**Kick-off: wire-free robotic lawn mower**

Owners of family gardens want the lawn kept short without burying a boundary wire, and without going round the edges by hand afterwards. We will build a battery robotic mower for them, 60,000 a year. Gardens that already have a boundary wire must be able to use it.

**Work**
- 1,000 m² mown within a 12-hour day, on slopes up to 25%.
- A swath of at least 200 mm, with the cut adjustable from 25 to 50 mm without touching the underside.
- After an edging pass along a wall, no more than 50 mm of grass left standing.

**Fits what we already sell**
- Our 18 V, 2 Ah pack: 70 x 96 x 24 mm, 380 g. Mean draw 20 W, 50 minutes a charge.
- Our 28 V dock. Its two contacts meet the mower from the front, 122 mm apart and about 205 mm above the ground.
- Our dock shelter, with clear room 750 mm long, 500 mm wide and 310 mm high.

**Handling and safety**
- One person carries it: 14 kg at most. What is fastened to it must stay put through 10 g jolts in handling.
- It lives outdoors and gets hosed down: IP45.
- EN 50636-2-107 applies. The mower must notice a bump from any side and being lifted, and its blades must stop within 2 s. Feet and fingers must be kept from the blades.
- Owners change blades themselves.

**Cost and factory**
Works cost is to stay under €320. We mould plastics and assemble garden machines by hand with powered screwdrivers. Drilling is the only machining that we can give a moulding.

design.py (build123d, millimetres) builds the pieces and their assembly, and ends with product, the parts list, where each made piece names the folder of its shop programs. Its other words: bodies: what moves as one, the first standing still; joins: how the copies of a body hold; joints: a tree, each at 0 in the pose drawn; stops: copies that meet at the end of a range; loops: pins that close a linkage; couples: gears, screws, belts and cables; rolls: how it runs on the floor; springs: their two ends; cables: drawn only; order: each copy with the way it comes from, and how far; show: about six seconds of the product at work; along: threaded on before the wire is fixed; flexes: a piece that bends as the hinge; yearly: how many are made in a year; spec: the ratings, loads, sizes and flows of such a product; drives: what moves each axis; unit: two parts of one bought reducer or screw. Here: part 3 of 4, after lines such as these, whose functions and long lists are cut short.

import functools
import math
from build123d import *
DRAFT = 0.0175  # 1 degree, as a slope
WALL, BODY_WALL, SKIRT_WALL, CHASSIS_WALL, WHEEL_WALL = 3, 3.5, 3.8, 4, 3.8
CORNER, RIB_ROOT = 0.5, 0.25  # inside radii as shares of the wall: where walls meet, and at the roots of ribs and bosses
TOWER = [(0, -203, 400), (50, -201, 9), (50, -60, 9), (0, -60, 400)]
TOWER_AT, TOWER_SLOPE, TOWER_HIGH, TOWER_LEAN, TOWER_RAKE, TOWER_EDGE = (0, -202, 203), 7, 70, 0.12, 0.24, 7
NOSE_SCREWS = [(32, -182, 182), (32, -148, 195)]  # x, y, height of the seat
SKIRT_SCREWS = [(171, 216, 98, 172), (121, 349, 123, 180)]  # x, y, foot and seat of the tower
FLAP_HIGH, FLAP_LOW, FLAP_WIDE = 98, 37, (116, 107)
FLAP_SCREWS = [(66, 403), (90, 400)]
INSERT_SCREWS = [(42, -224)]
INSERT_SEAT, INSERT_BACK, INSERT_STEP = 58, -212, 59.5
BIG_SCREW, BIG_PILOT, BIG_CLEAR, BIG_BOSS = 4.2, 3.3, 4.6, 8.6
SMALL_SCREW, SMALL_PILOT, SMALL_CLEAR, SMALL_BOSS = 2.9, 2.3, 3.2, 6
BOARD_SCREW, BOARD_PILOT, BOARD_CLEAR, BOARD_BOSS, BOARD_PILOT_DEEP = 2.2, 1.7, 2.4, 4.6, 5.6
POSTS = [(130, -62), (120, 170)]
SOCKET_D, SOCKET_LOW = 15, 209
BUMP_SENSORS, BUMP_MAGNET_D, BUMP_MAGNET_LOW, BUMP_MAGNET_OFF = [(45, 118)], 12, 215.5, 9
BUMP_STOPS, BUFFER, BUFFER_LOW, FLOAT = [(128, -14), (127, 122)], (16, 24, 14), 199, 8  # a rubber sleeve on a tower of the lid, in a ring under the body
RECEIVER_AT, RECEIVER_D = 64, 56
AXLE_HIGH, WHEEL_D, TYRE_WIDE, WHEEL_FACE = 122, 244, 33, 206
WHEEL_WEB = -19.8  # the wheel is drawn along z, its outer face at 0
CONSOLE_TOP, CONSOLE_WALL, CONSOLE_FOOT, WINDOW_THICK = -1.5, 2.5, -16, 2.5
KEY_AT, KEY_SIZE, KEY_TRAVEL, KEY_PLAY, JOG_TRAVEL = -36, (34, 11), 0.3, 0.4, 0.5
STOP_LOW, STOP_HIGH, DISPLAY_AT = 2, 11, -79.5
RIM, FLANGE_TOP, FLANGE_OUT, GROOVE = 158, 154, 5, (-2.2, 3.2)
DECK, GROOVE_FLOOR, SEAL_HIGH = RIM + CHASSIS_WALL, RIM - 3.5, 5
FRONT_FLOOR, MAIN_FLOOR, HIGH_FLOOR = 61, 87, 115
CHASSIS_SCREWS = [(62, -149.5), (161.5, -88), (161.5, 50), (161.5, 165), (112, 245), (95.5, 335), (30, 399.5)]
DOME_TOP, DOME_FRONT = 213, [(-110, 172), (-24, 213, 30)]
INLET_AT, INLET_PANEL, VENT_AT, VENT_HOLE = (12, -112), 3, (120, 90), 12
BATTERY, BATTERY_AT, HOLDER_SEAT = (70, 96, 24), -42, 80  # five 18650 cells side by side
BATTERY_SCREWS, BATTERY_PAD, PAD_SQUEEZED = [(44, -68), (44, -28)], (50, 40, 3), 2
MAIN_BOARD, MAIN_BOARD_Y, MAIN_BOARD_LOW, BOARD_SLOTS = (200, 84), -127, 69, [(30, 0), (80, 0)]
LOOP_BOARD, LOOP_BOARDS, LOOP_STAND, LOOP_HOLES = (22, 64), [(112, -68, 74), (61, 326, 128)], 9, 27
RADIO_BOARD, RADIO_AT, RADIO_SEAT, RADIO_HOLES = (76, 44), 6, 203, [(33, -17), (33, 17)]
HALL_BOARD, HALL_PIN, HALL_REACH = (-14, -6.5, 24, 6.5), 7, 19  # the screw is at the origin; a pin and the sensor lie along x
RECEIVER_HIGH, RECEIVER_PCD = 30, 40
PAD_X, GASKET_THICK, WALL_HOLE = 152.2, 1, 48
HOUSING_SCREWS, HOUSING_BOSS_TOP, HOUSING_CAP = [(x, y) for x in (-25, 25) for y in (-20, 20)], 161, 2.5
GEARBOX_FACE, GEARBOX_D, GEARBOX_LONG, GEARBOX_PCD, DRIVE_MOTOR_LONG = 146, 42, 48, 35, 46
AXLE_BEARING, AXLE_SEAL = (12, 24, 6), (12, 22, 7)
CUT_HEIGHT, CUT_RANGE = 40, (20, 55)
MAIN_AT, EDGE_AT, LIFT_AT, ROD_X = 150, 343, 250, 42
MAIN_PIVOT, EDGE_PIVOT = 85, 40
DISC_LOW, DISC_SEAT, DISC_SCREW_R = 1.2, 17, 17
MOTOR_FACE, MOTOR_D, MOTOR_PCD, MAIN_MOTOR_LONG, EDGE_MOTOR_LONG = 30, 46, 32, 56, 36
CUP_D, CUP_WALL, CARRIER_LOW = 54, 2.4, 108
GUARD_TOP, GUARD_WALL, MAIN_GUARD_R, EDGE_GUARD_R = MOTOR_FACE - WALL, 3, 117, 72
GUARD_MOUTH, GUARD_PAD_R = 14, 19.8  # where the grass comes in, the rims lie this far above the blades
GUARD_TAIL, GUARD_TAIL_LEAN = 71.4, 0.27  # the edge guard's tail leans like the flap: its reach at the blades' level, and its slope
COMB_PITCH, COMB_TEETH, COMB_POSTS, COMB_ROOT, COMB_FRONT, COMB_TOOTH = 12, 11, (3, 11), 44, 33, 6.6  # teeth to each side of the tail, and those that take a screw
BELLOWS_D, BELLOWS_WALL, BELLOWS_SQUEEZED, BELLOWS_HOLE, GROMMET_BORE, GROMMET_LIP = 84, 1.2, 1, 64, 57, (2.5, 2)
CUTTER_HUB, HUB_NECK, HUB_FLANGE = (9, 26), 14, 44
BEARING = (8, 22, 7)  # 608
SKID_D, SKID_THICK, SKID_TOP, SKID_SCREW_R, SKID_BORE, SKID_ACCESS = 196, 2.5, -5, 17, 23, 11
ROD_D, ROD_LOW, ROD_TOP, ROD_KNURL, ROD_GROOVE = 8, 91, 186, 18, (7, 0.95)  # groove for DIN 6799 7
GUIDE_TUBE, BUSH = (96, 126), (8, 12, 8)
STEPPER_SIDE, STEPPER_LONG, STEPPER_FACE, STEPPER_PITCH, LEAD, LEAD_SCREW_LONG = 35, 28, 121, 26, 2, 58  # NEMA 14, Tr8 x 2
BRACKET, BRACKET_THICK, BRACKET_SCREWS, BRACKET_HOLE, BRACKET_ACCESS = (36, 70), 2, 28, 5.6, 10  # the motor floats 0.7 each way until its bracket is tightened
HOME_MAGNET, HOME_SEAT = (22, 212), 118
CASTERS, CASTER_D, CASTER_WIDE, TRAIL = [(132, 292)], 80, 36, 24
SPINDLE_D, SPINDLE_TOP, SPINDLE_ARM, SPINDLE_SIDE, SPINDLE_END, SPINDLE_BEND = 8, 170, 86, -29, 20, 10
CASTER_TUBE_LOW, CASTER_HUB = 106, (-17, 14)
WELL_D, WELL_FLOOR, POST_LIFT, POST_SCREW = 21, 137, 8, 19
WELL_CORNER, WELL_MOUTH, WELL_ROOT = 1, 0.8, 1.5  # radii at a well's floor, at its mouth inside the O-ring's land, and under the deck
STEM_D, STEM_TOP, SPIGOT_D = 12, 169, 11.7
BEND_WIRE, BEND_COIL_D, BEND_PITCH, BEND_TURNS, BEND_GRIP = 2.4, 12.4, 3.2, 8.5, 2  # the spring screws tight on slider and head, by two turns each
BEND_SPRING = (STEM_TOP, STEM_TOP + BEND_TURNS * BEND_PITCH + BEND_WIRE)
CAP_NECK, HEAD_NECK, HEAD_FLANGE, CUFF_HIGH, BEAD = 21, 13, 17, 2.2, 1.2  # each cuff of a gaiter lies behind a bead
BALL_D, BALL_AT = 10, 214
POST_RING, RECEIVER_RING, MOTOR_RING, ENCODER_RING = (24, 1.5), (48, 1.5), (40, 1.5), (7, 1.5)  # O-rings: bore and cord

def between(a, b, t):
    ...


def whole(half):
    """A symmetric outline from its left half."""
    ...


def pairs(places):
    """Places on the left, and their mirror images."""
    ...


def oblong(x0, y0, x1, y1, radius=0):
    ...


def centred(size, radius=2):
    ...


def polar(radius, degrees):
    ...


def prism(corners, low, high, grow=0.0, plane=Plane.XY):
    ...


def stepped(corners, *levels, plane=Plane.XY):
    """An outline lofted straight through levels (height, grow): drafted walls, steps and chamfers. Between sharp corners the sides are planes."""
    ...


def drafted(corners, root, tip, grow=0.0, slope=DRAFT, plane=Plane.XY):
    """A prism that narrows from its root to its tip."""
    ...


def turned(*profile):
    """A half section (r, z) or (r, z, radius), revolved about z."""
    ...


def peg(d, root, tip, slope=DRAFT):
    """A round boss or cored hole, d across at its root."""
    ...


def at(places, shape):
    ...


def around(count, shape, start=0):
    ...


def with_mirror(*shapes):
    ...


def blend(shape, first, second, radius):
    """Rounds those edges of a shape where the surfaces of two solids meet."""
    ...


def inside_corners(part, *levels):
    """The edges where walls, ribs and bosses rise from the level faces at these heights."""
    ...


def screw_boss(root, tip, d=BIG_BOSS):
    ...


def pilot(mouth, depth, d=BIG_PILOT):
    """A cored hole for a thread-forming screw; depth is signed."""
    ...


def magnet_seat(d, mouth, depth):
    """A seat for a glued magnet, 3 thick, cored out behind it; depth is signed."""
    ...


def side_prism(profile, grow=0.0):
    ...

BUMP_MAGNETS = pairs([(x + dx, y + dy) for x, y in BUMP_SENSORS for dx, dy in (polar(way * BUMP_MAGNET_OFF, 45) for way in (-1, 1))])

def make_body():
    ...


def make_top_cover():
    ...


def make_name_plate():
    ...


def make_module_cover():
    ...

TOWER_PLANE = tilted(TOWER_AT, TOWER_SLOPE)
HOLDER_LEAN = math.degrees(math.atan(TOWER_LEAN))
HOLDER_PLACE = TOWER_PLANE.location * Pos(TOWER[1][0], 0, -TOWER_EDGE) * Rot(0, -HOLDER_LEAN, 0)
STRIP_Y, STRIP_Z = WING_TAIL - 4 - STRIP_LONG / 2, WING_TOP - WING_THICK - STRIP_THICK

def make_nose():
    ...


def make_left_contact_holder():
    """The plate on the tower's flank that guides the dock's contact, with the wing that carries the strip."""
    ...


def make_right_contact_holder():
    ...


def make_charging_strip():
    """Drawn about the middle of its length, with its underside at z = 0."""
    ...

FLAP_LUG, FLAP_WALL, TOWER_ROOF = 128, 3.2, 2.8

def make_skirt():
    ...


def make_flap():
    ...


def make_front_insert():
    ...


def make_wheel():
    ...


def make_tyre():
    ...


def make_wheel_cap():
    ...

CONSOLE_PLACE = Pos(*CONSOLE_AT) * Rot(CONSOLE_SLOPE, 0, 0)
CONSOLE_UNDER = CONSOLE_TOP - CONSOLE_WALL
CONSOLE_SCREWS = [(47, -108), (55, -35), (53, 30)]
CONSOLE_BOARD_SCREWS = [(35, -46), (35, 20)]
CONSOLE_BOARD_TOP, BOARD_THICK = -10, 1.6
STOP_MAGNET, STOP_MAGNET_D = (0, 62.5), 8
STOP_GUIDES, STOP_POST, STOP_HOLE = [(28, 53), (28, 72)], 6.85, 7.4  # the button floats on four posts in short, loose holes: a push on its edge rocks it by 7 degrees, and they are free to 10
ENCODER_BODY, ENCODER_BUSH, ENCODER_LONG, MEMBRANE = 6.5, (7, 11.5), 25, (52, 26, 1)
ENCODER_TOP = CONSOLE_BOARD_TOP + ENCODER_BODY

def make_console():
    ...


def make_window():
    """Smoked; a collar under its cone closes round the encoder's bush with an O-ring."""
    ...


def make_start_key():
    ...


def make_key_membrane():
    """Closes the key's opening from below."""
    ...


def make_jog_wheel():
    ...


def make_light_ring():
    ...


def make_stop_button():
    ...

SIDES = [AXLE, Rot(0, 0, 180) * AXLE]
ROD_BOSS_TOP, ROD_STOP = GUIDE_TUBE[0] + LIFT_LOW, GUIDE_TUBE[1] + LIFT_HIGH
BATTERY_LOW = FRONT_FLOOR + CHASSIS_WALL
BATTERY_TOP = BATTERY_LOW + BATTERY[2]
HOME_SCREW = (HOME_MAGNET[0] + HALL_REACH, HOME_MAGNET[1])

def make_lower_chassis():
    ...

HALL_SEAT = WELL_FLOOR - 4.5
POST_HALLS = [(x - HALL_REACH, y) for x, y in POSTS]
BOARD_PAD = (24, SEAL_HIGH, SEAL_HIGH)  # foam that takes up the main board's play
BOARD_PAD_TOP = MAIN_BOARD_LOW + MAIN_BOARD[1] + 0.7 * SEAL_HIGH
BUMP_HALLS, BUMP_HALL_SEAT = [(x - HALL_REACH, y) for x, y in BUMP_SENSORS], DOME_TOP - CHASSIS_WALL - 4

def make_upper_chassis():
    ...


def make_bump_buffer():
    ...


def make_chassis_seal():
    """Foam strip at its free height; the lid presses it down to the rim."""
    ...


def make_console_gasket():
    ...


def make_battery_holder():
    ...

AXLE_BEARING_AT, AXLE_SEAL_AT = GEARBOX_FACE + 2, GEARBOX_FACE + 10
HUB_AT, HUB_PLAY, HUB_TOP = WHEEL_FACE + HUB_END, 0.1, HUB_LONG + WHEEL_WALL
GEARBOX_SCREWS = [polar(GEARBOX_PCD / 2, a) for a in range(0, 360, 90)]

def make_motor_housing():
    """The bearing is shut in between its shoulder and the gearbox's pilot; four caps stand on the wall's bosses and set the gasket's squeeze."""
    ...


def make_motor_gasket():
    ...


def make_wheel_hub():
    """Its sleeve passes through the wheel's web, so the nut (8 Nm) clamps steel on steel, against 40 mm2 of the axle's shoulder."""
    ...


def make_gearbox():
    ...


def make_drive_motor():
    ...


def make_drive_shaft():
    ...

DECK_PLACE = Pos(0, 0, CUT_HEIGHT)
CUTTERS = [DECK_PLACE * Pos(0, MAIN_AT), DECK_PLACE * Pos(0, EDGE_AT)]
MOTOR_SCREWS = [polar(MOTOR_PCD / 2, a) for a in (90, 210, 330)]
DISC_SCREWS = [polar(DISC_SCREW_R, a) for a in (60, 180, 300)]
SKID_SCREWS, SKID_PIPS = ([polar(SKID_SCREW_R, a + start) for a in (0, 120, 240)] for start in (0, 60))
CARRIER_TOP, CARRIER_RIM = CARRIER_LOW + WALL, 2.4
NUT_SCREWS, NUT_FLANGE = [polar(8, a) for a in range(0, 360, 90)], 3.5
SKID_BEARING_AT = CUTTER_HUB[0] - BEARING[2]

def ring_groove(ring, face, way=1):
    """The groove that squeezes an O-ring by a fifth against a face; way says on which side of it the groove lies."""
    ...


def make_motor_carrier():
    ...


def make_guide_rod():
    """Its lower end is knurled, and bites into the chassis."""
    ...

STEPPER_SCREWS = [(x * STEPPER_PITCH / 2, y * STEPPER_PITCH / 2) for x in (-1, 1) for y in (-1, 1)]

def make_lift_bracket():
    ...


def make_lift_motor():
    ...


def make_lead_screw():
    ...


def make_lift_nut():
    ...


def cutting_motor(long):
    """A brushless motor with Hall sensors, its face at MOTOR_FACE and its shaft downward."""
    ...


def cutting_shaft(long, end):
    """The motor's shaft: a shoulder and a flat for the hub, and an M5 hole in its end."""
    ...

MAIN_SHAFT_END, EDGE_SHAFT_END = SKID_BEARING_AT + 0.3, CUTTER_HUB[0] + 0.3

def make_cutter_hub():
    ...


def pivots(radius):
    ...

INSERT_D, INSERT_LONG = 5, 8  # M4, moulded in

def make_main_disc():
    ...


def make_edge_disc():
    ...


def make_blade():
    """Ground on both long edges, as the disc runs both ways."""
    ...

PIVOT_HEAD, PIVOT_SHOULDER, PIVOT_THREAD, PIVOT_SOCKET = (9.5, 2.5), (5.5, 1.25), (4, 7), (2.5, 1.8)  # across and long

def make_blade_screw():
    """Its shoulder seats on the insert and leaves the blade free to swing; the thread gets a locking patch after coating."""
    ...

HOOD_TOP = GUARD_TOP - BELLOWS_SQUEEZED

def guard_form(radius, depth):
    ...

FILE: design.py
def guard(form, under_rim, *extras):
    """A hood over a disc. The motor's screws draw its pad up to the cup, and squeeze the bellows' foot round the pad."""
    with BuildPart() as hood:
        add([form(0) - under_rim, *extras])
        add(form(GUARD_WALL), mode=Mode.SUBTRACT)
        with Locations((0, 0, GUARD_TOP)):
            Hole(10.1, GUARD_WALL)
            with Locations(*MOTOR_SCREWS):
                Hole(2.25, GUARD_WALL)
    return hood.part


def under_main_rim():
    """The rim is raised across the whole swath in front, so that the grass stands up into the blades."""
    return side_prism([(-200, -60), (-200, GUARD_MOUTH - 1), (-38, GUARD_MOUTH - 1), (-10, 0), (200, 0), (200, -60)])


def make_main_guard():
    return guard(functools.partial(guard_form, MAIN_GUARD_R), under_main_rim(), *around(12, drafted(oblong(BELLOWS_D / 2 + 5, -1, MAIN_GUARD_R - 14, 1), HOOD_TOP - 1, HOOD_TOP + 4)))


FINGER_WING, FINGERS, FINGER_ROW, FINGER_LOW = [(0, 20), (106, 24, 4), (106, 48, 4), (0, 54)], (78, 90, 102), (27, 45), -6
COMB = [(90 + COMB_PITCH * k, abs(k) in COMB_POSTS) for k in range(-COMB_TEETH, COMB_TEETH + 1)]  # each tooth's angle, and whether it takes a screw
COMB_SCREW_R = EDGE_GUARD_R + 0.6
COMB_SCREWS = [polar(COMB_SCREW_R, a) for a, screwed in COMB if screwed]


def behind_edge_guard(depth):
    """The room that the flap takes when the body floats forward at the highest cut, grown by depth."""
    return side_prism([*((GUARD_TAIL - depth - GUARD_TAIL_LEAN * z, z) for z in (-40, 40)), (150, 40), (150, -40)])


def edge_guard_form(depth):
    hood, room = guard_form(EDGE_GUARD_R, depth), behind_edge_guard(depth)
    return blend(hood - room, hood, room, (1 + CORNER) * GUARD_WALL - depth)


def make_edge_guard():
    """Bars 8 apart hang past the blades round the tail and both sides; a wing on each side carries a row of fingers, tied to the hood by a rib."""
    bar, deep_bar = (drafted(oblong(inside, -COMB_TOOTH / 2, EDGE_GUARD_R - 0.2, COMB_TOOTH / 2), GUARD_MOUTH, SKID_TOP, slope=DRAFT * 0.6) for inside in (EDGE_GUARD_R - GUARD_WALL, COMB_ROOT))
    post = peg(SMALL_BOSS + 0.6, GUARD_MOUTH, SKID_TOP, DRAFT * 0.6) + peg(SMALL_BOSS + 0.6, GUARD_MOUTH, GUARD_MOUTH + 3)
    fingers = [drafted(oblong(x - 1.6, FINGER_ROW[0], x + 1.6, FINGER_ROW[1], 0.8), GUARD_MOUTH + 1, tip, slope=DRAFT * 0.6) for x in FINGERS for tip in (FINGER_LOW, GUARD_TOP - 4)]
    rib = drafted(oblong(0, sum(FINGER_ROW) / 2 - 1.4, FINGERS[-1], sum(FINGER_ROW) / 2 + 1.4), GUARD_MOUTH + 1, GUARD_TOP - 5, slope=DRAFT * 0.6)
    wings = prism(whole(FINGER_WING), GUARD_MOUTH, GUARD_MOUTH + GUARD_WALL)
    with BuildPart() as hood:
        add(guard(edge_guard_form, prism(centred((400, 400), 0), -60, GUARD_MOUTH), wings, *with_mirror(rib, *fingers)))
        add([Rot(0, 0, a) * bar for a, screwed in COMB if not screwed] + at(COMB_SCREWS, post))
        # the three bars at the tail lean with the hood
        add([(Rot(0, 0, 90 + k * COMB_PITCH) * deep_bar) & behind_edge_guard(GUARD_WALL) for k in (-1, 0, 1)])
        add(behind_edge_guard(0), mode=Mode.SUBTRACT)
        add(at(COMB_SCREWS, pilot(SKID_TOP, GUARD_MOUTH - SKID_TOP, SMALL_PILOT)), mode=Mode.SUBTRACT)
    return hood.part


def comb_outline():
    """A tooth under each bar of the edge guard; in front, the plate leaves the blades' screws free."""
    corners = [(*polar(COMB_FRONT, a), 12) for a in (250, 270, 290)]
    for a, screwed in COMB:
        half, tip = (4.6, COMB_SCREW_R + 5.4) if screwed else (COMB_TOOTH / 2, EDGE_GUARD_R)
        tooth = [(COMB_ROOT, -2.3, 1.2), (tip, -half, 1.5), (tip, half, 1.5), (COMB_ROOT, 2.3, 1.2)]
        corners += [(*tuple(Vector(x, y).rotate(Axis.Z, a))[:2], radius) for x, y, radius in tooth]
    return corners


def make_edge_comb():
    """Closes the edge guard from below; the grass passes between its teeth, a 12 mm finger doesn't."""
    with BuildPart() as comb:
        add(prism(comb_outline(), 0, SKID_THICK))
        with Locations(*[(*p, SKID_THICK) for p in COMB_SCREWS]):
            Hole(SMALL_CLEAR / 2)
    return comb.part


def folds(low, high, inside, outside, count):
    """The corners (r, z) of so many folds between two heights."""
    return [(outside if k % 2 else inside, between(low, high, k / (2 * count))) for k in range(1, 2 * count)]


def sleeve_faces(line, wall, bend):
    """The inner and the outer line of an even wall about that middle line, with rounded corners."""
    ways = [Vector(b[0] - a[0], b[1] - a[1]).normalized() for a, b in zip(line, line[1:])]
    faces = [], []
    for p, a, b in zip(line, ways[:1] + ways, ways + ways[-1:]):
        out, turn = (a + b).cross(Vector(0, 0, 1)) * (wall / 2 / (1 + a.dot(b))), a.cross(b).Z
        for side, face in zip((-1, 1), faces):
            face.append((p[0] + side * out.X, p[1] + side * out.Y, 0 if abs(turn) < 1e-6 else bend + wall * (side * turn > 0)))
    return faces


BELLOWS_LONG = HIGH_FLOOR - CUT_HEIGHT - HOOD_TOP


def bellows_faces():
    """From the flat foot over four deep folds to the grommet that sits in the floor's hole."""
    mid, neck, hole, (lip, thick) = BELLOWS_WALL / 2, GROMMET_BORE / 2, BELLOWS_HOLE / 2, GROMMET_LIP
    under, over = BELLOWS_LONG - thick, BELLOWS_LONG + CHASSIS_WALL
    line = [(GUARD_PAD_R + 0.4, mid), (neck - 1, mid), *folds(mid, under - 2, neck - 1, BELLOWS_D / 2 + 2, 4), (neck + mid, under - 2), (neck + mid, under)]
    inner, outer = sleeve_faces(line, BELLOWS_WALL, 0.6)
    grommet = [(hole + lip + 1, under), (hole + lip + 1, BELLOWS_LONG), (hole + 0.4, BELLOWS_LONG), (hole + 0.4, over), (hole + lip, over), (hole + lip, over + 0.6), (hole - 0.6, over + thick + 1)]
    return [*inner[:-1], (neck, over + thick + 1)], outer + grommet


def make_bellows():
    """4 N at the lowest cut. With the cup through it, the grommet has no room to leave its hole."""
    inner, outer = bellows_faces()
    with BuildPart() as bellows:
        add(turned(*inner, *outer[::-1]))
    return bellows.part


def make_skid_housing():
    r, top = BEARING[1] / 2 - 0.03, CUTTER_HUB[0]
    with BuildPart() as housing:
        add(turned((r + 0.4, SKID_TOP), (SKID_SCREW_R + 4.5, SKID_TOP), (SKID_SCREW_R + 4.5, SKID_TOP + 2.5), (r + 2.5, SKID_TOP + 2.5), (r + 2.3, top + 1.6), (r - 1.4, top + 1.6), (r - 1.4, top), (r, top), (r, SKID_BEARING_AT)))
        add(at(SKID_SCREWS, screw_boss(SKID_TOP + 1, SKID_TOP + 9.5, 7.4)) + at(SKID_PIPS, peg(3, SKID_TOP, SKID_TOP - SKID_THICK + 0.1, 0)))
        add(at(SKID_SCREWS, pilot(SKID_TOP, 10.5, SMALL_PILOT)), mode=Mode.SUBTRACT)
    return housing.part


def make_skid_plate():
    with BuildPart() as plate:
        with BuildSketch():
            Circle(SKID_D / 2)
            Circle(SKID_BORE / 2, mode=Mode.SUBTRACT)
            with Locations(*SKID_SCREWS, *SKID_PIPS):
                Circle(SMALL_CLEAR / 2, mode=Mode.SUBTRACT)
            with PolarLocations(MAIN_PIVOT, 3):
                Circle(SKID_ACCESS / 2, mode=Mode.SUBTRACT)
        extrude(amount=SKID_THICK)
    return plate.part


SKID_CAP_TOP = SKID_TOP - SKID_THICK
SKID_CAP_LOW = SKID_CAP_TOP - 2.2


def make_skid_cap():
    """Clamps the plate, and keeps the bearing's outer ring in its seat."""
    with BuildPart() as cap:
        add(turned((0, SKID_CAP_LOW), (SKID_SCREW_R + 4.5, SKID_CAP_LOW, 1), (SKID_SCREW_R + 4.5, SKID_CAP_TOP), (10.9, SKID_CAP_TOP), (10.8, SKID_BEARING_AT), (9.4, SKID_BEARING_AT), (9.2, SKID_CAP_TOP), (0, SKID_CAP_TOP)))
        with Locations(*[(*p, SKID_CAP_TOP) for p in SKID_SCREWS]):
            Hole(SMALL_CLEAR / 2, 3)
    return cap.part


# ---------------------------------------------------------------- casters
CASTER_AXLE = Pos(0, TRAIL, CASTER_D / 2) * Rot(0, 90, 0)
SPINDLE_PATH = [(0, 0, SPINDLE_TOP), (0, 0, SPINDLE_ARM), (SPINDLE_SIDE, TRAIL, SPINDLE_ARM), (SPINDLE_SIDE, TRAIL, CASTER_D / 2), (SPINDLE_END, TRAIL, CASTER_D / 2)]
PIN_D, WASHER_M8 = 2.5, (8.4, 16, 1.6)
PIN_AT = CASTER_TUBE_LOW - WASHER_M8[2] - PIN_D / 2
PIN_PLACE = Plane((0, 0, PIN_AT), z_dir=(SPINDLE_SIDE, TRAIL, 0)).location
CASTER_RIM = CASTER_D / 2 - 5


def make_caster_spindle():
    with BuildPart() as spindle:
        with BuildLine():
            FilletPolyline(*SPINDLE_PATH, radius=SPINDLE_BEND)
        with BuildSketch(Plane.XY.offset(SPINDLE_TOP)):
            Circle(SPINDLE_D / 2)
        sweep()
        with Locations(PIN_PLACE):
            Cylinder(PIN_D / 2, 12, mode=Mode.SUBTRACT)
    return spindle.part


def make_caster_wheel():
    (back, front), half, bore = CASTER_HUB, CASTER_WIDE / 2, SPINDLE_D / 2 + 0.12
    with BuildPart() as wheel:
        add(turned((bore, front), (10, front), (12.5, half, 1), (CASTER_RIM - 4, half), (CASTER_RIM - 4, half - 2.5), (CASTER_RIM - 0.5, half - 4), (CASTER_RIM, -half), (CASTER_RIM - 2.4, -half), (CASTER_RIM - 3, half - 6), (CASTER_RIM - 6.5, half - 4.4), (CASTER_RIM - 6.5, half - 2.6), (13.8, half - 2.6), (11.3, front - 2.6), (7.15, front - 2.6), (6.8, back), (bore + 0.3, back)))
        add(around(6, drafted(oblong(6, -1, CASTER_RIM - 1.5, 1), half - 1, -half + 4, slope=DRAFT * 0.55) & turned((0, -half), (40, -half), (40, half - 6), (CASTER_RIM - 5.5, half - 3.5), (CASTER_RIM - 5.5, half - 1.3), (13, half - 1.3), (10.6, front - 1.3), (0, front - 1.3))))
    return wheel.part


def make_caster_tyre():
    r, half = CASTER_D / 2, CASTER_WIDE / 2
    with BuildPart() as tyre:
        add(turned((CASTER_RIM, -half), (r - 2, -half, 2), (r, -6, 30), (r, 6, 30), (r - 2, half, 4), (CASTER_RIM - 4, half), (CASTER_RIM - 4, half - 2.5), (CASTER_RIM - 0.5, half - 4)))
        add(around(18, stepped(oblong(r - 1.2, -1, r + 2, 1), (-half, 0.3), (0, 0), (half, 0.3)), 10), mode=Mode.SUBTRACT)
    return tyre.part


# ---------------------------------------------------------------- body posts
SLIDER_FLANGE, CAP_TOP = WELL_FLOOR + 3, DECK + WALL
CAP_BEAD, HEAD_GROOVE = CAP_TOP + CUFF_HIGH, BEND_SPRING[1] + BEAD
CAP_CORNER = 0.5  # as much radius as the lift spring's seat and the well's mouth leave
SPIGOT_LONG = BEND_GRIP * BEND_PITCH + BEND_WIRE / 2


def wound(coil_d, wire, turns):
    """A wire along the bending spring's helix."""
    with BuildPart() as coils:
        with BuildLine() as path:
            Helix(BEND_PITCH, turns * BEND_PITCH, coil_d / 2, (0, 0, STEM_TOP + BEND_WIRE / 2))
        with BuildSketch(Plane(path.line @ 0, z_dir=path.line % 0)):
            Circle(wire / 2)
        sweep(is_frenet=True)
    return coils.part


@functools.cache
def spigot(root, tip):
    """Its round thread is 0.08 wider at the root than the spring's bore."""
    lead_in = tip - math.copysign(0.8, tip - root)
    core = turned((0, root), (SPIGOT_D / 2, root), (SPIGOT_D / 2, lead_in), (SPIGOT_D / 2 - 0.7, tip), (0, tip))
    first, turn = math.floor((min(root, tip) - STEM_TOP) / BEND_PITCH) - 1, wound(BEND_COIL_D + 0.28, BEND_WIRE + 0.2, 1)
    for k in range(first, first + BEND_GRIP + 3):
        core -= Pos(0, 0, k * BEND_PITCH) * turn
    return core


def make_post_slider():
    r, flange, top, thread = STEM_D / 2, WELL_D / 2 - 0.12, STEM_TOP + SPIGOT_LONG, spigot(STEM_TOP, STEM_TOP + SPIGOT_LONG)
    with BuildPart() as slider:
        add([turned((0, WELL_FLOOR), (flange - WELL_CORNER, WELL_FLOOR), (flange, WELL_FLOOR + WELL_CORNER), (flange, SLIDER_FLANGE), (r, SLIDER_FLANGE), (r, STEM_TOP), (0, STEM_TOP)), thread])
        add(magnet_seat(6, WELL_FLOOR, top - 2.2 - WELL_FLOOR), mode=Mode.SUBTRACT)
    return slider.part


def make_post_cap():
    """Guides the slider; its sleeve centres it in the well and ends the lift."""
    stop, neck, high, bore = SLIDER_FLANGE + POST_LIFT, CAP_NECK / 2, CAP_BEAD + BEAD, STEM_D / 2 + 0.12
    with BuildPart() as cap:
        add(prism(whole([(4, -POST_SCREW - 5, 4), (16, -8, 10), (16, 8, 10), (4, POST_SCREW + 5, 4)]), DECK, CAP_TOP))
        add([turned((0, CAP_TOP), (neck, CAP_TOP), (neck, CAP_BEAD), (neck + BEAD, CAP_BEAD), (neck + BEAD, CAP_BEAD + 0.5), (neck + 0.3, high), (0, high)), peg(WELL_D + 0.3, DECK, stop)])
        add(turned((0, stop), (8.7, stop), (8.5, DECK), (bore + 0.5, DECK), (bore + 0.06, DECK + 0.5), (bore, high), (0, high)), mode=Mode.SUBTRACT)
        fillet(inside_corners(cap.part, DECK, CAP_TOP), CAP_CORNER)
        add(ring_groove(POST_RING, DECK), mode=Mode.SUBTRACT)
        with Locations((0, -POST_SCREW, CAP_TOP), (0, POST_SCREW, CAP_TOP)):
            Hole(SMALL_CLEAR / 2, WALL)
    return cap.part


def make_post_head():
    low, neck, bead = BEND_SPRING[1], HEAD_NECK / 2, HEAD_GROOVE + CUFF_HIGH
    tip, thread = low - SPIGOT_LONG, spigot(low, low - SPIGOT_LONG)
    with BuildPart() as head:
        add(turned((0, low), (HEAD_FLANGE / 2, low), (HEAD_FLANGE / 2, HEAD_GROOVE), (neck, HEAD_GROOVE), (neck, bead), (neck + BEAD, bead), (neck + BEAD, bead + 0.5), (neck, bead + BEAD), (4.2, bead + BEAD), (3, bead + 4.5), (3, BALL_AT), (0, BALL_AT)))
        add(thread)
        with Locations((0, 0, BALL_AT)):
            Sphere(BALL_D / 2)
        add(turned((0, tip), (2.8, tip), (2.7, HEAD_GROOVE + 0.5), (1.2, bead + 2), (1.05, BALL_AT + 2), (0, BALL_AT + 2)), mode=Mode.SUBTRACT)
    return head.part


def make_post_socket():
    r, low = SOCKET_D / 2 + 0.25, SOCKET_LOW - 2
    with BuildPart() as socket:
        add(turned((6.5, low), (r + 2.4, low), (r + 2.4, SOCKET_LOW), (r, SOCKET_LOW), (r, BALL_AT + 3), (r - 4, BALL_AT + 7), (0, BALL_AT + 7), (0, BALL_AT - 2), (4.3, BALL_AT - 2), (4.3, BALL_AT - 3)))
        with Locations((0, 0, BALL_AT)):
            Sphere(BALL_D / 2 + 0.05, mode=Mode.SUBTRACT)
    return socket.part


def gaiter_faces():
    """From the cuff behind the cap's bead over four folds to the cuff in the head's groove, each stretched by 7%; 3 N at full lift."""
    foot, throat, groove = CAP_NECK / 2 - 0.7, HEAD_NECK / 2 - 0.45, HEAD_GROOVE - CAP_TOP
    wide, narrow, low, high = CAP_NECK / 2 + BEAD + 0.8, HEAD_FLANGE / 2 + 0.9, CUFF_HIGH + BEAD + 1.5, groove - BEAD - 1.5
    inner, outer = sleeve_faces([(wide, CUFF_HIGH), (wide, low), *folds(low, high, 9, 16.2, 4), (narrow, high), (narrow, groove)], 1, 0.5)
    return [(foot, 0), (foot, CUFF_HIGH), *inner, (throat, groove), (throat, groove + CUFF_HIGH)], [(wide + 0.5, 0), *outer[1:-1], (narrow + 0.5, groove + CUFF_HIGH)]


def make_post_gaiter():
    inner, outer = gaiter_faces()
    with BuildPart() as gaiter:
        add(turned(*inner, *outer[::-1]))
    return gaiter.part


SPRINGS = {  # wire, outside diameter, fitted length
    "lift": (1, 16, DECK - SLIDER_FLANGE),
    "stop": (0.7, 9.4, STOP_HIGH - 2.2 - CONSOLE_TOP),
}


def tube(bore, outside, long):
    with BuildPart() as ring:
        with BuildSketch():
            Circle(outside / 2)
            Circle(bore / 2, mode=Mode.SUBTRACT)
        extrude(amount=long)
    return ring.part


def coil(wire, outside, long):
    return tube(outside - 2 * wire, outside, long)


def make_lift_spring():
    return coil(*SPRINGS["lift"])


def make_bending_spring():
    return wound(BEND_COIL_D, BEND_WIRE, BEND_TURNS)


def make_stop_spring():
    return coil(*SPRINGS["stop"])

# ---------------------------------------------------------------- boards
BOARDS = {  # outline, and holes for screws and pins
    "main": (centred(MAIN_BOARD), []),
    "console": (whole([(0, -51), (41, -51, 2), (41, 28, 2), (11, 28, 2), (11, 66, 2), (0, 66)]), pairs(CONSOLE_BOARD_SCREWS)),
    "radio": (centred(RADIO_BOARD), pairs(RADIO_HOLES)),
    "loop": (centred(LOOP_BOARD), [(0, -LOOP_HOLES), (0, LOOP_HOLES)]),
    "hall": (oblong(*HALL_BOARD, 2), [(0, 0), (HALL_PIN, 0)]),
}


def bare_board(name):
    edge, holes = BOARDS[name]
    with BuildPart() as board:
        add(prism(edge, 0, BOARD_THICK))
        if holes:
            add(at(holes, peg(BOARD_CLEAR, 0, BOARD_THICK, 0)), mode=Mode.SUBTRACT)
    return board.part


def make_main_board():
    return bare_board("main")


def make_console_board():
    with BuildPart() as board:
        add(bare_board("console"))
        with Locations((0, -5.6, BOARD_THICK), (0, 5.6, BOARD_THICK)):
            Hole(1.3)  # for the encoder's lugs
    return board.part


def make_radio_board():
    return bare_board("radio")


def make_loop_board():
    return bare_board("loop")


def make_hall_board():
    return bare_board("hall")


# ---------------------------------------------------------------- standard parts
def tapping_screw(d, long):
    head, high = 1.9 * d, 0.83 * d
    with BuildPart() as screw:
        add(turned((0, -long), (0.1 * d, -long), (d / 2, 0.8 * d - long), (d / 2, 0), (head / 2, 0), (head / 2, 0.55 * high), (0.33 * head, high), (0, high)))
        add(around(2, drafted(oblong(-0.5 * d, -0.1 * d, 0.5 * d, 0.1 * d), high, 0.4 * high, slope=0.05)), mode=Mode.SUBTRACT)
    return screw.part


def socket_screw(d, long, head, high, key, dome=0.0):
    with BuildPart() as screw:
        add(turned((0, -long), (0.4 * d, -long), (d / 2, 0.1 * d - long), (d / 2, 0), (head / 2, 0), (head / 2, high - max(dome, 0.3)), (head / 2 - max(dome, 0.3), high), (0, high)))
        with BuildSketch(Plane.XY.offset(high)):
            RegularPolygon(key / 2, 6, major_radius=False)
        extrude(amount=-0.55 * high, mode=Mode.SUBTRACT)
    return screw.part


def make_lock_nut():
    with BuildPart() as nut:
        with BuildSketch():
            RegularPolygon(6.5, 6, major_radius=False)
        extrude(amount=6.8)
        add(turned((0, 6.8), (6.1, 6.8), (5.2, 9.2), (0, 9.2)))
        add(peg(8, 0, 10, 0), mode=Mode.SUBTRACT)
    return nut.part


def make_insert():
    with BuildPart() as insert:
        add(Pos(0, 0, -INSERT_LONG) * tube(PIVOT_THREAD[0], INSERT_D, INSERT_LONG))
    return insert.part


def bearing_rings(bore, outside, wide):
    """Inner ring, and outer ring with its seals."""
    inner, rim = bore / 2 + 0.16 * (outside - bore), outside / 2 - 0.14 * (outside - bore)
    return tube(bore, 2 * inner, wide), turned((inner + 0.05, 0.3), (rim, 0.3), (rim, 0), (outside / 2, 0), (outside / 2, wide), (rim, wide), (rim, wide - 0.3), (inner + 0.05, wide - 0.3))


def make_shaft_seal():
    bore, outside, wide = (AXLE_SEAL[0] / 2, AXLE_SEAL[1] / 2, AXLE_SEAL[2])
    with BuildPart() as seal:
        add(turned((outside, 0), (outside, wide), (bore + 0.3, wide), (bore + 0.8, wide - 2), (bore, 2), (bore + 0.6, 1), (bore + 2, 1), (bore + 2, wide - 1.6), (outside - 1.4, wide - 1.6), (outside - 1.4, 0)))
    return seal.part


def o_ring(bore, cord):
    with BuildPart() as ring:
        Torus((bore + cord) / 2, cord / 2)
    return ring.part


def make_push_nut():
    with BuildPart() as nut:
        add(turned((3.97, 0), (5, 1.2), (7.5, 1.2), (7.5, 1.6), (4.8, 1.6), (3.97, 0.6)))
    return nut.part


def make_e_clip():
    with BuildPart() as clip:
        add(tube(ROD_GROOVE[0], 14, 0.9))
        add(prism([(0, -2.9), (2, -2.9), (8, -4.2), (8, 4.2), (2, 2.9), (0, 2.9)], 0, 1), mode=Mode.SUBTRACT)
    return clip.part


def make_axle_cap():
    with BuildPart() as cap:
        add(turned((3.97, 0), (8, 0), (8, 3), (5, 6.6, 3), (0, 6.8), (0, 6.3), (4.8, 6.1), (7.5, 2.9), (7.5, 0.5), (4.6, 0.5), (3.97, 2)))
    return cap.part


INLET_FACE, INLET_TAIL, INLET_NUT, PLUG_REACH, PLUG_ELBOW, PLUG_ARM = 3, 12, 2.5, 6.5, 19, 24  # M8 connector, IEC 61076-2-104


def make_charging_socket():
    with BuildPart() as socket:
        add(turned((0, -INLET_TAIL), (5, -INLET_TAIL), (5, 0), (6.5, 0), (6.5, INLET_FACE), (4, INLET_FACE), (4, INLET_FACE - 7), (0, INLET_FACE - 7)))
    return socket.part


def make_socket_nut():
    with BuildPart() as nut:
        with BuildSketch():
            RegularPolygon(6, 6, major_radius=False)
            Circle(5, mode=Mode.SUBTRACT)
        extrude(amount=INLET_NUT)
    return nut.part


def make_charging_plug():
    with BuildPart() as plug:
        add(turned((0, 0), (4, 0), (4, PLUG_REACH), (5, PLUG_REACH), (5, 11), (6.25, 11), (6.25, PLUG_ELBOW + 6.25, 3), (0, PLUG_ELBOW + 6.25)))
        add(Pos(0, 0, PLUG_ELBOW) * Rot(0, 90, 0) * peg(11, 0, PLUG_ARM))
    return plug.part


def foam_pad(size):
    with BuildPart() as pad:
        Box(*size, align=(Align.CENTER, Align.CENTER, Align.MIN))
    return pad.part


def make_vent():
    r = VENT_HOLE / 2
    with BuildPart() as vent:
        add(turned((4.8, -7), (r - 0.4, -7), (r + 0.4, -CHASSIS_WALL - 0.5), (r + 0.4, -CHASSIS_WALL - 0.05), (r - 0.05, -CHASSIS_WALL - 0.05), (r - 0.05, 0), (r + 2.5, 0), (r + 2.5, 5, 1.5), (0, 5), (0, 2), (4.8, 2)))
    return vent.part


def make_battery():
    with BuildPart() as battery:
        Box(*BATTERY, align=(Align.CENTER, Align.CENTER, Align.MIN))
        fillet(battery.edges().filter_by(Axis.X), 8)
        fillet(battery.faces().filter_by(Axis.X).edges(), 2.5)
    return battery.part


RECEIVER_SCREWS = [polar(RECEIVER_PCD / 2, a) for a in (90, 210, 330)]


def make_receiver():
    with BuildPart() as receiver:
        add(turned((0, -5), (4.8, -5), (4.8, 0), (RECEIVER_D / 2, 0), (RECEIVER_D / 2 - 1.5, RECEIVER_HIGH, 8), (0, RECEIVER_HIGH)))
        add([*at(RECEIVER_SCREWS, peg(3, 0, 7, 0)), ring_groove(RECEIVER_RING, 0)], mode=Mode.SUBTRACT)
    return receiver.part


def make_display():
    with BuildPart() as display:
        Box(69, 50, 3, align=(Align.CENTER, Align.CENTER, Align.MAX))  # 2.8 inch panel, showing 57 x 43
    return display.part


def make_encoder():
    with BuildPart() as encoder:
        Box(12, 13.2, ENCODER_BODY, align=(Align.CENTER, Align.CENTER, Align.MIN))
        add(peg(ENCODER_BUSH[0], ENCODER_BODY, ENCODER_BUSH[1], 0))
        with Locations((0, 0, ENCODER_BUSH[1])):
            Hole(3.03, 10)
    return encoder.part


def make_encoder_shaft():
    with BuildPart() as shaft:
        add(turned((0, 1.5 + JOG_TRAVEL), (3, 1.5 + JOG_TRAVEL), (3, ENCODER_LONG - 0.4), (2.6, ENCODER_LONG), (0, ENCODER_LONG)))
        add(around(18, prism([(2.7, 0), (3.1, -0.3), (3.1, 0.3)], ENCODER_LONG - 7, ENCODER_LONG)), mode=Mode.SUBTRACT)
    return shaft.part


def make_start_switch():
    with BuildPart() as switch:
        Box(6, 6, 3.5, align=(Align.CENTER, Align.CENTER, Align.MIN))
        add(peg(3.6, 2 - KEY_TRAVEL, 3.5, 0), mode=Mode.SUBTRACT)
    return switch.part


def make_start_plunger():
    with BuildPart() as plunger:
        add(peg(3.5, 2, 5, 0))
    return plunger.part


# ---------------------------------------------------------------- places
UPWARD = Rot(180, 0, 0)  # a screw that is driven from below, or a board that hangs face down
WHEELS = [side * Pos(0, 0, WHEEL_FACE) for side in SIDES]
SWIVELS = [Pos(x, y) for x, y in pairs(CASTERS)]
POST_PLACES = [Pos(x, y) for x, y in pairs(POSTS)]
RODS = [Pos(x, y) for x, y in pairs([(ROD_X, LIFT_AT)])]
STEPPER = Pos(0, LIFT_AT, STEPPER_FACE)
PIVOTS = [cutter * pivot for cutter, radius in zip(CUTTERS, (MAIN_PIVOT, EDGE_PIVOT)) for pivot in pivots(radius)]
STOP_POSTS = [CONSOLE_PLACE * Pos(x, y) for x, y in pairs(STOP_GUIDES)]
RIGHT_HOLDER_PLACE = TOWER_PLANE.location * Pos(-TOWER[1][0], 0, -TOWER_EDGE) * Rot(0, HOLDER_LEAN, 0)
STRIPS = [HOLDER_PLACE * Pos(0, STRIP_Y, STRIP_Z), RIGHT_HOLDER_PLACE * Pos(0, STRIP_Y, STRIP_Z) * Rot(0, 0, 180)]
MAIN_BOARD_PLACE = Plane((0, MAIN_BOARD_Y - BOARD_THICK / 2, MAIN_BOARD_LOW + MAIN_BOARD[1] / 2), (-1, 0, 0), (0, 1, 0)).location
CONSOLE_BOARD_PLACE = CONSOLE_PLACE * Pos(0, 0, CONSOLE_BOARD_TOP - BOARD_THICK)
ON_CONSOLE_BOARD = CONSOLE_PLACE * Pos(0, 0, CONSOLE_BOARD_TOP)
RADIO_PLACE = Pos(0, RADIO_AT, RADIO_SEAT) * UPWARD
LOOP_PLACES = [Pos(*p) for p in pairs(LOOP_BOARDS)]
HALL_PLACES = [
    *(Pos(x, y, HALL_SEAT) * Rot(0, 0, 0 if x > 0 else 180) * UPWARD for x, y in pairs(POST_HALLS)),
    *(Pos(x, y, BUMP_HALL_SEAT) * Rot(0, 0, 0 if x > 0 else 180) * UPWARD for x, y in pairs(BUMP_HALLS)),
    Pos(*HOME_SCREW, HOME_SEAT) * Rot(0, 0, 180),
]
STOP_WASHER, WASHER_M5, WHEEL_WASHER = (3.2, 9, 0.8), (5.4, 10.8, 1.8), (8.4, 24, 2)
INLET = Pos(*INLET_AT, DECK)
CHARGING_PLUG = INLET * Pos(0, 0, INLET_FACE - PLUG_REACH)
SHAFT_ENDS = [CUTTERS[0] * Pos(0, 0, SKID_BEARING_AT), CUTTERS[1] * Pos(0, 0, CUTTER_HUB[0])]
CASTER_BEARINGS = [swivel * Pos(0, 0, z) for z in (RIM - BEARING[2], CASTER_TUBE_LOW) for swivel in SWIVELS]


def spot(place, x=0, y=0, z=0):
    return [round(v, 2) for v in (place * Pos(x, y, z)).position]


def way(place, x=0, y=0, z=1):
    return [round(v, 4) for v in (place * Pos(x, y, z)).position - place.position]


def copies(name, *numbers):
    """Copies 1 to n of a piece, or from one number to another."""
    return [f"{name}-{k}" for k in range(numbers[0] if len(numbers) > 1 else 1, numbers[-1] + 1)]


if __name__ == "__main__":
    big_screw, long_screw = tapping_screw(BIG_SCREW, 13), tapping_screw(BIG_SCREW, 16)
    board_screw, small_screw, post_screw = tapping_screw(BOARD_SCREW, 6.5), tapping_screw(SMALL_SCREW, 9.5), tapping_screw(SMALL_SCREW, 13)
    m3x6, m3x8 = (socket_screw(3, long, 5.5, 3, 2.5) for long in (6, 8))
    motor_screw, shaft_screw = socket_screw(4, 12, 7.6, 2.2, 2.5, 1.8), socket_screw(5, 10, 8.5, 5, 4)
    washer, magnet, nut = tube(*WASHER_M8), peg(6, 0, 3, 0), make_lock_nut()
    inner_608, outer_608 = bearing_rings(*BEARING)
    inner_6901, outer_6901 = bearing_rings(*AXLE_BEARING)
    wheel, tyre, wheel_cap, wheel_hub = make_wheel(), make_tyre(), make_wheel_cap(), make_wheel_hub()
    housing, gasket, seal = make_motor_housing(), make_motor_gasket(), make_shaft_seal()
    gearbox, drive_motor, drive_shaft = make_gearbox(), make_drive_motor(), make_drive_shaft()
    rod, clip, bush = make_guide_rod(), make_e_clip(), tube(BUSH[0] + 0.04, *BUSH[1:])
    cutter_hub, bellows, blade, blade_screw, insert = make_cutter_hub(), make_bellows(), make_blade(), make_blade_screw(), make_insert()
    spindle, caster_wheel, caster_tyre, axle_cap = make_caster_spindle(), make_caster_wheel(), make_caster_tyre(), make_axle_cap()
    spacer, pin = tube(8.2, 12, RIM - CASTER_TUBE_LOW - 2 * BEARING[2]), Pos(0, 0, -8) * tube(1.5, PIN_D, 16)
    slider, post_cap, head, socket, gaiter = make_post_slider(), make_post_cap(), make_post_head(), make_post_socket(), make_post_gaiter()
    lift_spring, bending_spring, stop_spring = make_lift_spring(), make_bending_spring(), make_stop_spring()
    strip, loop_board, hall_board = make_charging_strip(), make_loop_board(), make_hall_board()
    stop_washer, lock_washer, push_nut, post_ring = tube(*STOP_WASHER), tube(*WASHER_M5), make_push_nut(), o_ring(*POST_RING)
    motor_ring, buffer, wheel_washer, bump_magnet = o_ring(*MOTOR_RING), make_bump_buffer(), tube(*WHEEL_WASHER), peg(BUMP_MAGNET_D, 0, 3, 0)
    assembly = Compound(children=[
        Location() * make_lower_chassis(),  # Lower chassis-1
        Location() * make_upper_chassis(),  # Upper chassis-1
        Location() * make_chassis_seal(),  # Chassis seal-1
        *[Pos(x, y, DECK) * long_screw for x, y in pairs(CHASSIS_SCREWS)],  # Chassis screw
        INLET * make_charging_socket(),  # Charging socket-1
        INLET * Pos(0, 0, -INLET_PANEL - INLET_NUT) * make_socket_nut(),  # Socket nut-1
        CHARGING_PLUG * make_charging_plug(),  # Charging plug-1
        Pos(*VENT_AT, DECK) * make_vent(),  # Vent-1
        *[Pos(x, y, BUFFER_LOW) * buffer for x, y in pairs(BUMP_STOPS)],  # Bump buffer
        Pos(0, BATTERY_AT, BATTERY_LOW) * make_battery(),  # Battery-1
        Pos(0, sum(y for _, y in BATTERY_SCREWS) / 2, BATTERY_TOP) * foam_pad(BATTERY_PAD),  # Battery pad-1
        Location() * make_battery_holder(),  # Battery holder-1
        *[Pos(x, y, HOLDER_SEAT + WALL) * long_screw for x, y in pairs(BATTERY_SCREWS)],  # Battery screw
        MAIN_BOARD_PLACE * make_main_board(),  # Main board-1
        Pos(0, MAIN_BOARD_Y, BOARD_PAD_TOP - BOARD_PAD[2]) * foam_pad(BOARD_PAD),  # Board pad-1
        *[place * loop_board for place in LOOP_PLACES],  # Loop board
        *[place * Pos(*p, BOARD_THICK) * board_screw for place in LOOP_PLACES for p in BOARDS["loop"][1]],  # Loop board screw
        *[place * hall_board for place in HALL_PLACES],  # Hall board
        *[place * Pos(0, 0, BOARD_THICK) * board_screw for place in HALL_PLACES],  # Hall board screw
        RADIO_PLACE * make_radio_board(),  # Radio board-1
        *[RADIO_PLACE * Pos(*p, BOARD_THICK) * board_screw for p in BOARDS["radio"][1]],  # Radio board screw
        Pos(0, RECEIVER_AT, DOME_TOP) * make_receiver(),  # Satellite receiver-1
        Pos(0, RECEIVER_AT, DOME_TOP + 0.4 * RECEIVER_RING[1]) * o_ring(*RECEIVER_RING),  # Receiver O-ring-1
        *[Pos(x, y + RECEIVER_AT, DOME_TOP - CHASSIS_WALL) * UPWARD * m3x8 for x, y in RECEIVER_SCREWS],  # Receiver screw
        *[side * housing for side in SIDES],  # Motor housing
        *[side * Pos(0, 0, PAD_X) * gasket for side in SIDES],  # Motor gasket
        *[side * Pos(*p, HOUSING_BOSS_TOP + HOUSING_CAP) * big_screw for side in SIDES for p in HOUSING_SCREWS],  # Housing screw
        *[side * drive_motor for side in SIDES],  # Drive motor
        *[side * gearbox for side in SIDES],  # Gearbox
        *[side * drive_shaft for side in SIDES],  # Drive shaft
        *[side * Pos(*p, GEARBOX_FACE + WALL) * m3x8 for side in SIDES for p in GEARBOX_SCREWS],  # Gearbox screw
        *[side * Pos(0, 0, AXLE_BEARING_AT) * inner_6901 for side in SIDES],  # Axle bearing inner
        *[side * Pos(0, 0, AXLE_BEARING_AT) * outer_6901 for side in SIDES],  # Axle bearing outer
        *[side * Pos(0, 0, AXLE_SEAL_AT) * seal for side in SIDES],  # Shaft seal
        *[side * Pos(0, 0, HUB_AT) * wheel_hub for side in SIDES],  # Wheel hub
        *[place * wheel for place in WHEELS],  # Wheel
        *[place * tyre for place in WHEELS],  # Tyre
        *[place * wheel_cap for place in WHEELS],  # Wheel cap
        *[place * Pos(0, 0, WHEEL_WEB + WHEEL_WALL) * wheel_washer for place in WHEELS],  # Wheel washer
        *[place * Pos(0, 0, WHEEL_WEB + WHEEL_WALL + WHEEL_WASHER[2]) * nut for place in WHEELS],  # Wheel nut
        *[place * Pos(0, 0, ROD_LOW) * rod for place in RODS],  # Guide rod
        *[place * Pos(0, 0, ROD_STOP) * clip for place in RODS],  # Rod clip
        STEPPER * make_lift_bracket(),  # Lift bracket-1
        *[STEPPER * Pos(0, y, BRACKET_THICK) * big_screw for y in (-BRACKET_SCREWS, BRACKET_SCREWS)],  # Bracket screw
        STEPPER * make_lift_motor(),  # Lift motor-1
        STEPPER * make_lead_screw(),  # Lead screw-1
        *[STEPPER * Pos(*p, BRACKET_THICK) * m3x6 for p in STEPPER_SCREWS],  # Lift motor screw
        DECK_PLACE * Pos(0, LIFT_AT, CARRIER_LOW) * make_lift_nut(),  # Lift nut-1
        *[DECK_PLACE * Pos(x, y + LIFT_AT, CARRIER_TOP) * m3x6 for x, y in NUT_SCREWS],  # Lift nut screw
        DECK_PLACE * make_motor_carrier(),  # Motor carrier-1
        *[DECK_PLACE * RODS[0] * Pos(0, 0, z) * bush for z in (GUIDE_TUBE[1] - BUSH[2], GUIDE_TUBE[0])],  # Guide bush
        DECK_PLACE * Pos(*HOME_MAGNET, CARRIER_LOW) * magnet,  # Home magnet-1
        CUTTERS[0] * cutting_motor(MAIN_MOTOR_LONG),  # Main motor-1
        CUTTERS[0] * cutting_shaft(MAIN_MOTOR_LONG, MAIN_SHAFT_END),  # Main shaft-1
        CUTTERS[1] * cutting_motor(EDGE_MOTOR_LONG),  # Edge motor-1
        CUTTERS[1] * cutting_shaft(EDGE_MOTOR_LONG, EDGE_SHAFT_END),  # Edge shaft-1
        *[place * Pos(0, 0, HOOD_TOP) * bellows for place in CUTTERS],  # Bellows
        *[place * Pos(0, 0, MOTOR_FACE - 0.4 * MOTOR_RING[1]) * motor_ring for place in CUTTERS],  # Motor O-ring
        CUTTERS[0] * make_main_guard(),  # Main guard-1
        CUTTERS[1] * make_edge_guard(),  # Edge guard-1
        *[place * Pos(*p, GUARD_TOP - GUARD_WALL) * UPWARD * motor_screw for place in CUTTERS for p in MOTOR_SCREWS],  # Motor screw
        *[place * cutter_hub for place in CUTTERS],  # Cutter hub
        CUTTERS[0] * make_main_disc(),  # Main disc-1
        CUTTERS[1] * make_edge_disc(),  # Edge disc-1
        *[place * Pos(*p, DISC_SEAT - WALL) * UPWARD * m3x6 for place in CUTTERS for p in DISC_SCREWS],  # Disc screw
        *[place * Pos(0, 0, DISC_LOW) * UPWARD * insert for place in PIVOTS],  # Blade insert
        *[place * blade for place in PIVOTS],  # Blade
        *[place * Pos(0, 0, DISC_LOW - PIVOT_SHOULDER[1]) * UPWARD * blade_screw for place in PIVOTS],  # Blade screw
        *[place * UPWARD * lock_washer for place in SHAFT_ENDS],  # Lock washer
        *[place * UPWARD * Pos(0, 0, WASHER_M5[2]) * shaft_screw for place in SHAFT_ENDS],  # Shaft screw
        SHAFT_ENDS[0] * inner_608,  # Skid bearing inner-1
        SHAFT_ENDS[0] * outer_608,  # Skid bearing outer-1
        CUTTERS[0] * make_skid_housing(),  # Skid housing-1
        CUTTERS[0] * Pos(0, 0, SKID_CAP_TOP) * make_skid_plate(),  # Skid plate-1
        CUTTERS[0] * make_skid_cap(),  # Skid cap-1
        *[CUTTERS[0] * Pos(*p, SKID_CAP_LOW) * UPWARD * post_screw for p in SKID_SCREWS],  # Skid screw
        CUTTERS[1] * Pos(0, 0, SKID_CAP_TOP) * make_edge_comb(),  # Edge comb-1
        *[CUTTERS[1] * Pos(*p, SKID_CAP_TOP) * UPWARD * post_screw for p in COMB_SCREWS],  # Comb screw
        *[place * spindle for place in SWIVELS],  # Caster spindle
        *[place * inner_608 for place in CASTER_BEARINGS],  # Caster bearing inner
        *[place * outer_608 for place in CASTER_BEARINGS],  # Caster bearing outer
        *[place * Pos(0, 0, CASTER_TUBE_LOW + BEARING[2]) * spacer for place in SWIVELS],  # Caster spacer
        *[place * PIN_PLACE * pin for place in SWIVELS],  # Spindle pin
        *[place * Pos(0, 0, z) * washer for z in (RIM, CASTER_TUBE_LOW - WASHER_M8[2]) for place in SWIVELS],  # Spindle washer
        *[place * Pos(0, 0, RIM + WASHER_M8[2]) * nut for place in SWIVELS],  # Spindle nut
        *[place * CASTER_AXLE * Pos(0, 0, SPINDLE_SIDE + SPINDLE_BEND) * push_nut for place in SWIVELS],  # Push nut
        *[place * CASTER_AXLE * caster_wheel for place in SWIVELS],  # Caster wheel
        *[place * CASTER_AXLE * caster_tyre for place in SWIVELS],  # Caster tyre
        *[place * CASTER_AXLE * Pos(0, 0, CASTER_HUB[1] + 0.3) * axle_cap for place in SWIVELS],  # Axle cap
        *[place * slider for place in POST_PLACES],  # Post slider
        *[place * Pos(0, 0, WELL_FLOOR) * magnet for place in POST_PLACES],  # Post magnet
        *[place * Pos(0, 0, SLIDER_FLANGE) * lift_spring for place in POST_PLACES],  # Lift spring
        *[place * post_cap for place in POST_PLACES],  # Post cap
        *[place * Pos(0, 0, DECK + 0.4 * POST_RING[1]) * post_ring for place in POST_PLACES],  # Post O-ring
        *[place * Pos(0, y, CAP_TOP) * post_screw for place in POST_PLACES for y in (-POST_SCREW, POST_SCREW)],  # Post screw
        *[place * bending_spring for place in POST_PLACES],  # Bending spring
        *[place * Pos(0, 0, CAP_TOP) * gaiter for place in POST_PLACES],  # Post gaiter
        *[place * head for place in POST_PLACES],  # Post head
        *[place * socket for place in POST_PLACES],  # Post socket
        CONSOLE_PLACE * make_console(),  # Console-1
        CONSOLE_PLACE * Pos(0, 0, CONSOLE_FOOT) * make_console_gasket(),  # Console gasket-1
        *[CONSOLE_PLACE * Pos(x, y, CONSOLE_FOOT - CHASSIS_WALL) * UPWARD * post_screw for x, y in pairs(CONSOLE_SCREWS)],  # Console screw
        CONSOLE_PLACE * make_window(),  # Window-1
        CONSOLE_PLACE * Pos(0, DISPLAY_AT, -WINDOW_THICK) * make_display(),  # Display-1
        CONSOLE_BOARD_PLACE * make_console_board(),  # Console board-1
        *[CONSOLE_BOARD_PLACE * Pos(*p) * UPWARD * board_screw for p in BOARDS["console"][1]],  # Console board screw
        ON_CONSOLE_BOARD * make_encoder(),  # Encoder-1
        ON_CONSOLE_BOARD * make_encoder_shaft(),  # Encoder shaft-1
        CONSOLE_PLACE * Pos(0, 0, ENCODER_TOP + 1.2) * o_ring(*ENCODER_RING),  # Encoder O-ring-1
        CONSOLE_PLACE * make_jog_wheel(),  # Jog wheel-1
        CONSOLE_PLACE * make_light_ring(),  # Light ring-1
        ON_CONSOLE_BOARD * Pos(0, KEY_AT) * make_start_switch(),  # Start switch-1
        ON_CONSOLE_BOARD * Pos(0, KEY_AT) * make_start_plunger(),  # Start plunger-1
        CONSOLE_PLACE * make_start_key(),  # Start key-1

        CONSOLE_PLACE * Pos(0, KEY_AT, CONSOLE_UNDER - MEMBRANE[2]) * make_key_membrane(),  # Key membrane-1
        CONSOLE_PLACE * make_stop_button(),  # Stop button-1
        CONSOLE_PLACE * Pos(*STOP_MAGNET, STOP_LOW) * peg(STOP_MAGNET_D, 0, 3, 0),  # Stop magnet-1
        *[place * Pos(0, 0, CONSOLE_TOP) * stop_spring for place in STOP_POSTS],  # Stop spring
        *[place * Pos(0, 0, CONSOLE_UNDER) * UPWARD * stop_washer for place in STOP_POSTS],  # Stop washer
        *[place * Pos(0, 0, CONSOLE_UNDER - STOP_WASHER[2]) * UPWARD * small_screw for place in STOP_POSTS],  # Stop screw
        *[Pos(x, y, BUMP_MAGNET_LOW) * bump_magnet for x, y in BUMP_MAGNETS],  # Collision magnet
        Location() * make_top_cover(),  # Top cover-1
        Location() * make_name_plate(),  # Name plate-1
        Location() * make_module_cover(),  # Module cover-1
        Location() * make_nose(),  # Nose-1
        *[Pos(x, y, z - BODY_WALL) * UPWARD * big_screw for x, y, z in pairs(NOSE_SCREWS)],  # Nose screw
        HOLDER_PLACE * make_left_contact_holder(),  # Left contact holder-1
        RIGHT_HOLDER_PLACE * make_right_contact_holder(),  # Right contact holder-1
        *[place * strip for place in STRIPS],  # Charging strip
        Location() * make_skirt(),  # Skirt-1
        *[Pos(x, y, seat - TOWER_ROOF) * UPWARD * long_screw for x, y, _, seat in pairs(SKIRT_SCREWS)],  # Skirt screw
        Location() * make_flap(),  # Flap-1
        *[Pos(x, y, FLAP_HIGH - FLAP_WALL) * UPWARD * long_screw for x, y in pairs(FLAP_SCREWS)],  # Flap screw
        Location() * make_front_insert(),  # Front insert-1
        *[Pos(x, y, INSERT_SEAT - WALL) * UPWARD * big_screw for x, y in pairs(INSERT_SCREWS)],  # Insert screw
        Location() * make_body(),  # Body-1
    ])


# ---------------------------------------------------------------- product
UP, DOWN, LEFT, RIGHT, AHEAD = [0, 0, 1], [0, 0, -1], [1, 0, 0], [-1, 0, 0], [0, -1, 0]
CONSOLE_UP, CONSOLE_DOWN = way(CONSOLE_PLACE), way(CONSOLE_PLACE, z=-1)
HANDS = {1: "left", 2: "right"}
LID_RAISED = 160  # the lid's leads have the slack to be plugged and unplugged with it held this high
MATT, GLOSS, DARK, BLACK = "#4a4b4e plastic", "#383a42 plastic", "#2b2c2e plastic", "#161718 plastic"
GEARMOTOR = "brushless planetary gear motor 42 mm, 18 V 20 W, 150:1, with Hall sensors"
STEPPER_UNIT = "lead screw stepper motor NEMA 14, 12 V 0.5 A, 0.12 Nm, Tr8 x 2, with flanged nut"
MAIN_MOTOR, EDGE_MOTOR = (f"brushless motor 46 mm, 18 V {watts} W, with Hall sensors and sealed bearings" for watts in (40, 25))
PANEL_SOCKET = "sealed M8 panel socket with its seal and nut, 3 contacts, 60 V 3 A, IP67"
ENCODER, START_SWITCH = "sealed jog encoder 12 mm, 24 detents, 6 mm knurled shaft, with push contact, 5 V 10 mA", "sealed start switch 6 mm, 12 V 50 mA"


def made(material, finish, *names, **more):
    return {name: {"folder": name.lower().replace(" ", "_"), "material": material, "finish": finish, **more} for name in names}


def bought(what, *names, **more):
    return {name: {"bought": what, **more} for name in names}


def thread(male, d, pitch, start, end):
    return {"male": male, "d": d, "pitch": pitch, "from": list(start), "to": list(end)}


def tapped(d, pitch, places, mouth, depth):
    return [thread(False, d, pitch, (*p, mouth), (*p, mouth + depth)) for p in places]


def put(names, side, travel=40):
    return {"put": [names] if isinstance(names, str) else names, "from": side, "travel": travel}


def group(name, first, *steps):
    return {"group": name, "steps": [{"put": [first] if isinstance(first, str) else first}, *steps]}


def rings(name, *numbers):
    return [f"{name} {ring}-{k}" for k in numbers for ring in ("inner", "outer")]


def hinge(name, on, moves, place, **more):
    return {"name": name, "type": "hinge", "on": on, "moves": moves, "at": spot(place), "axis": way(place), **more}
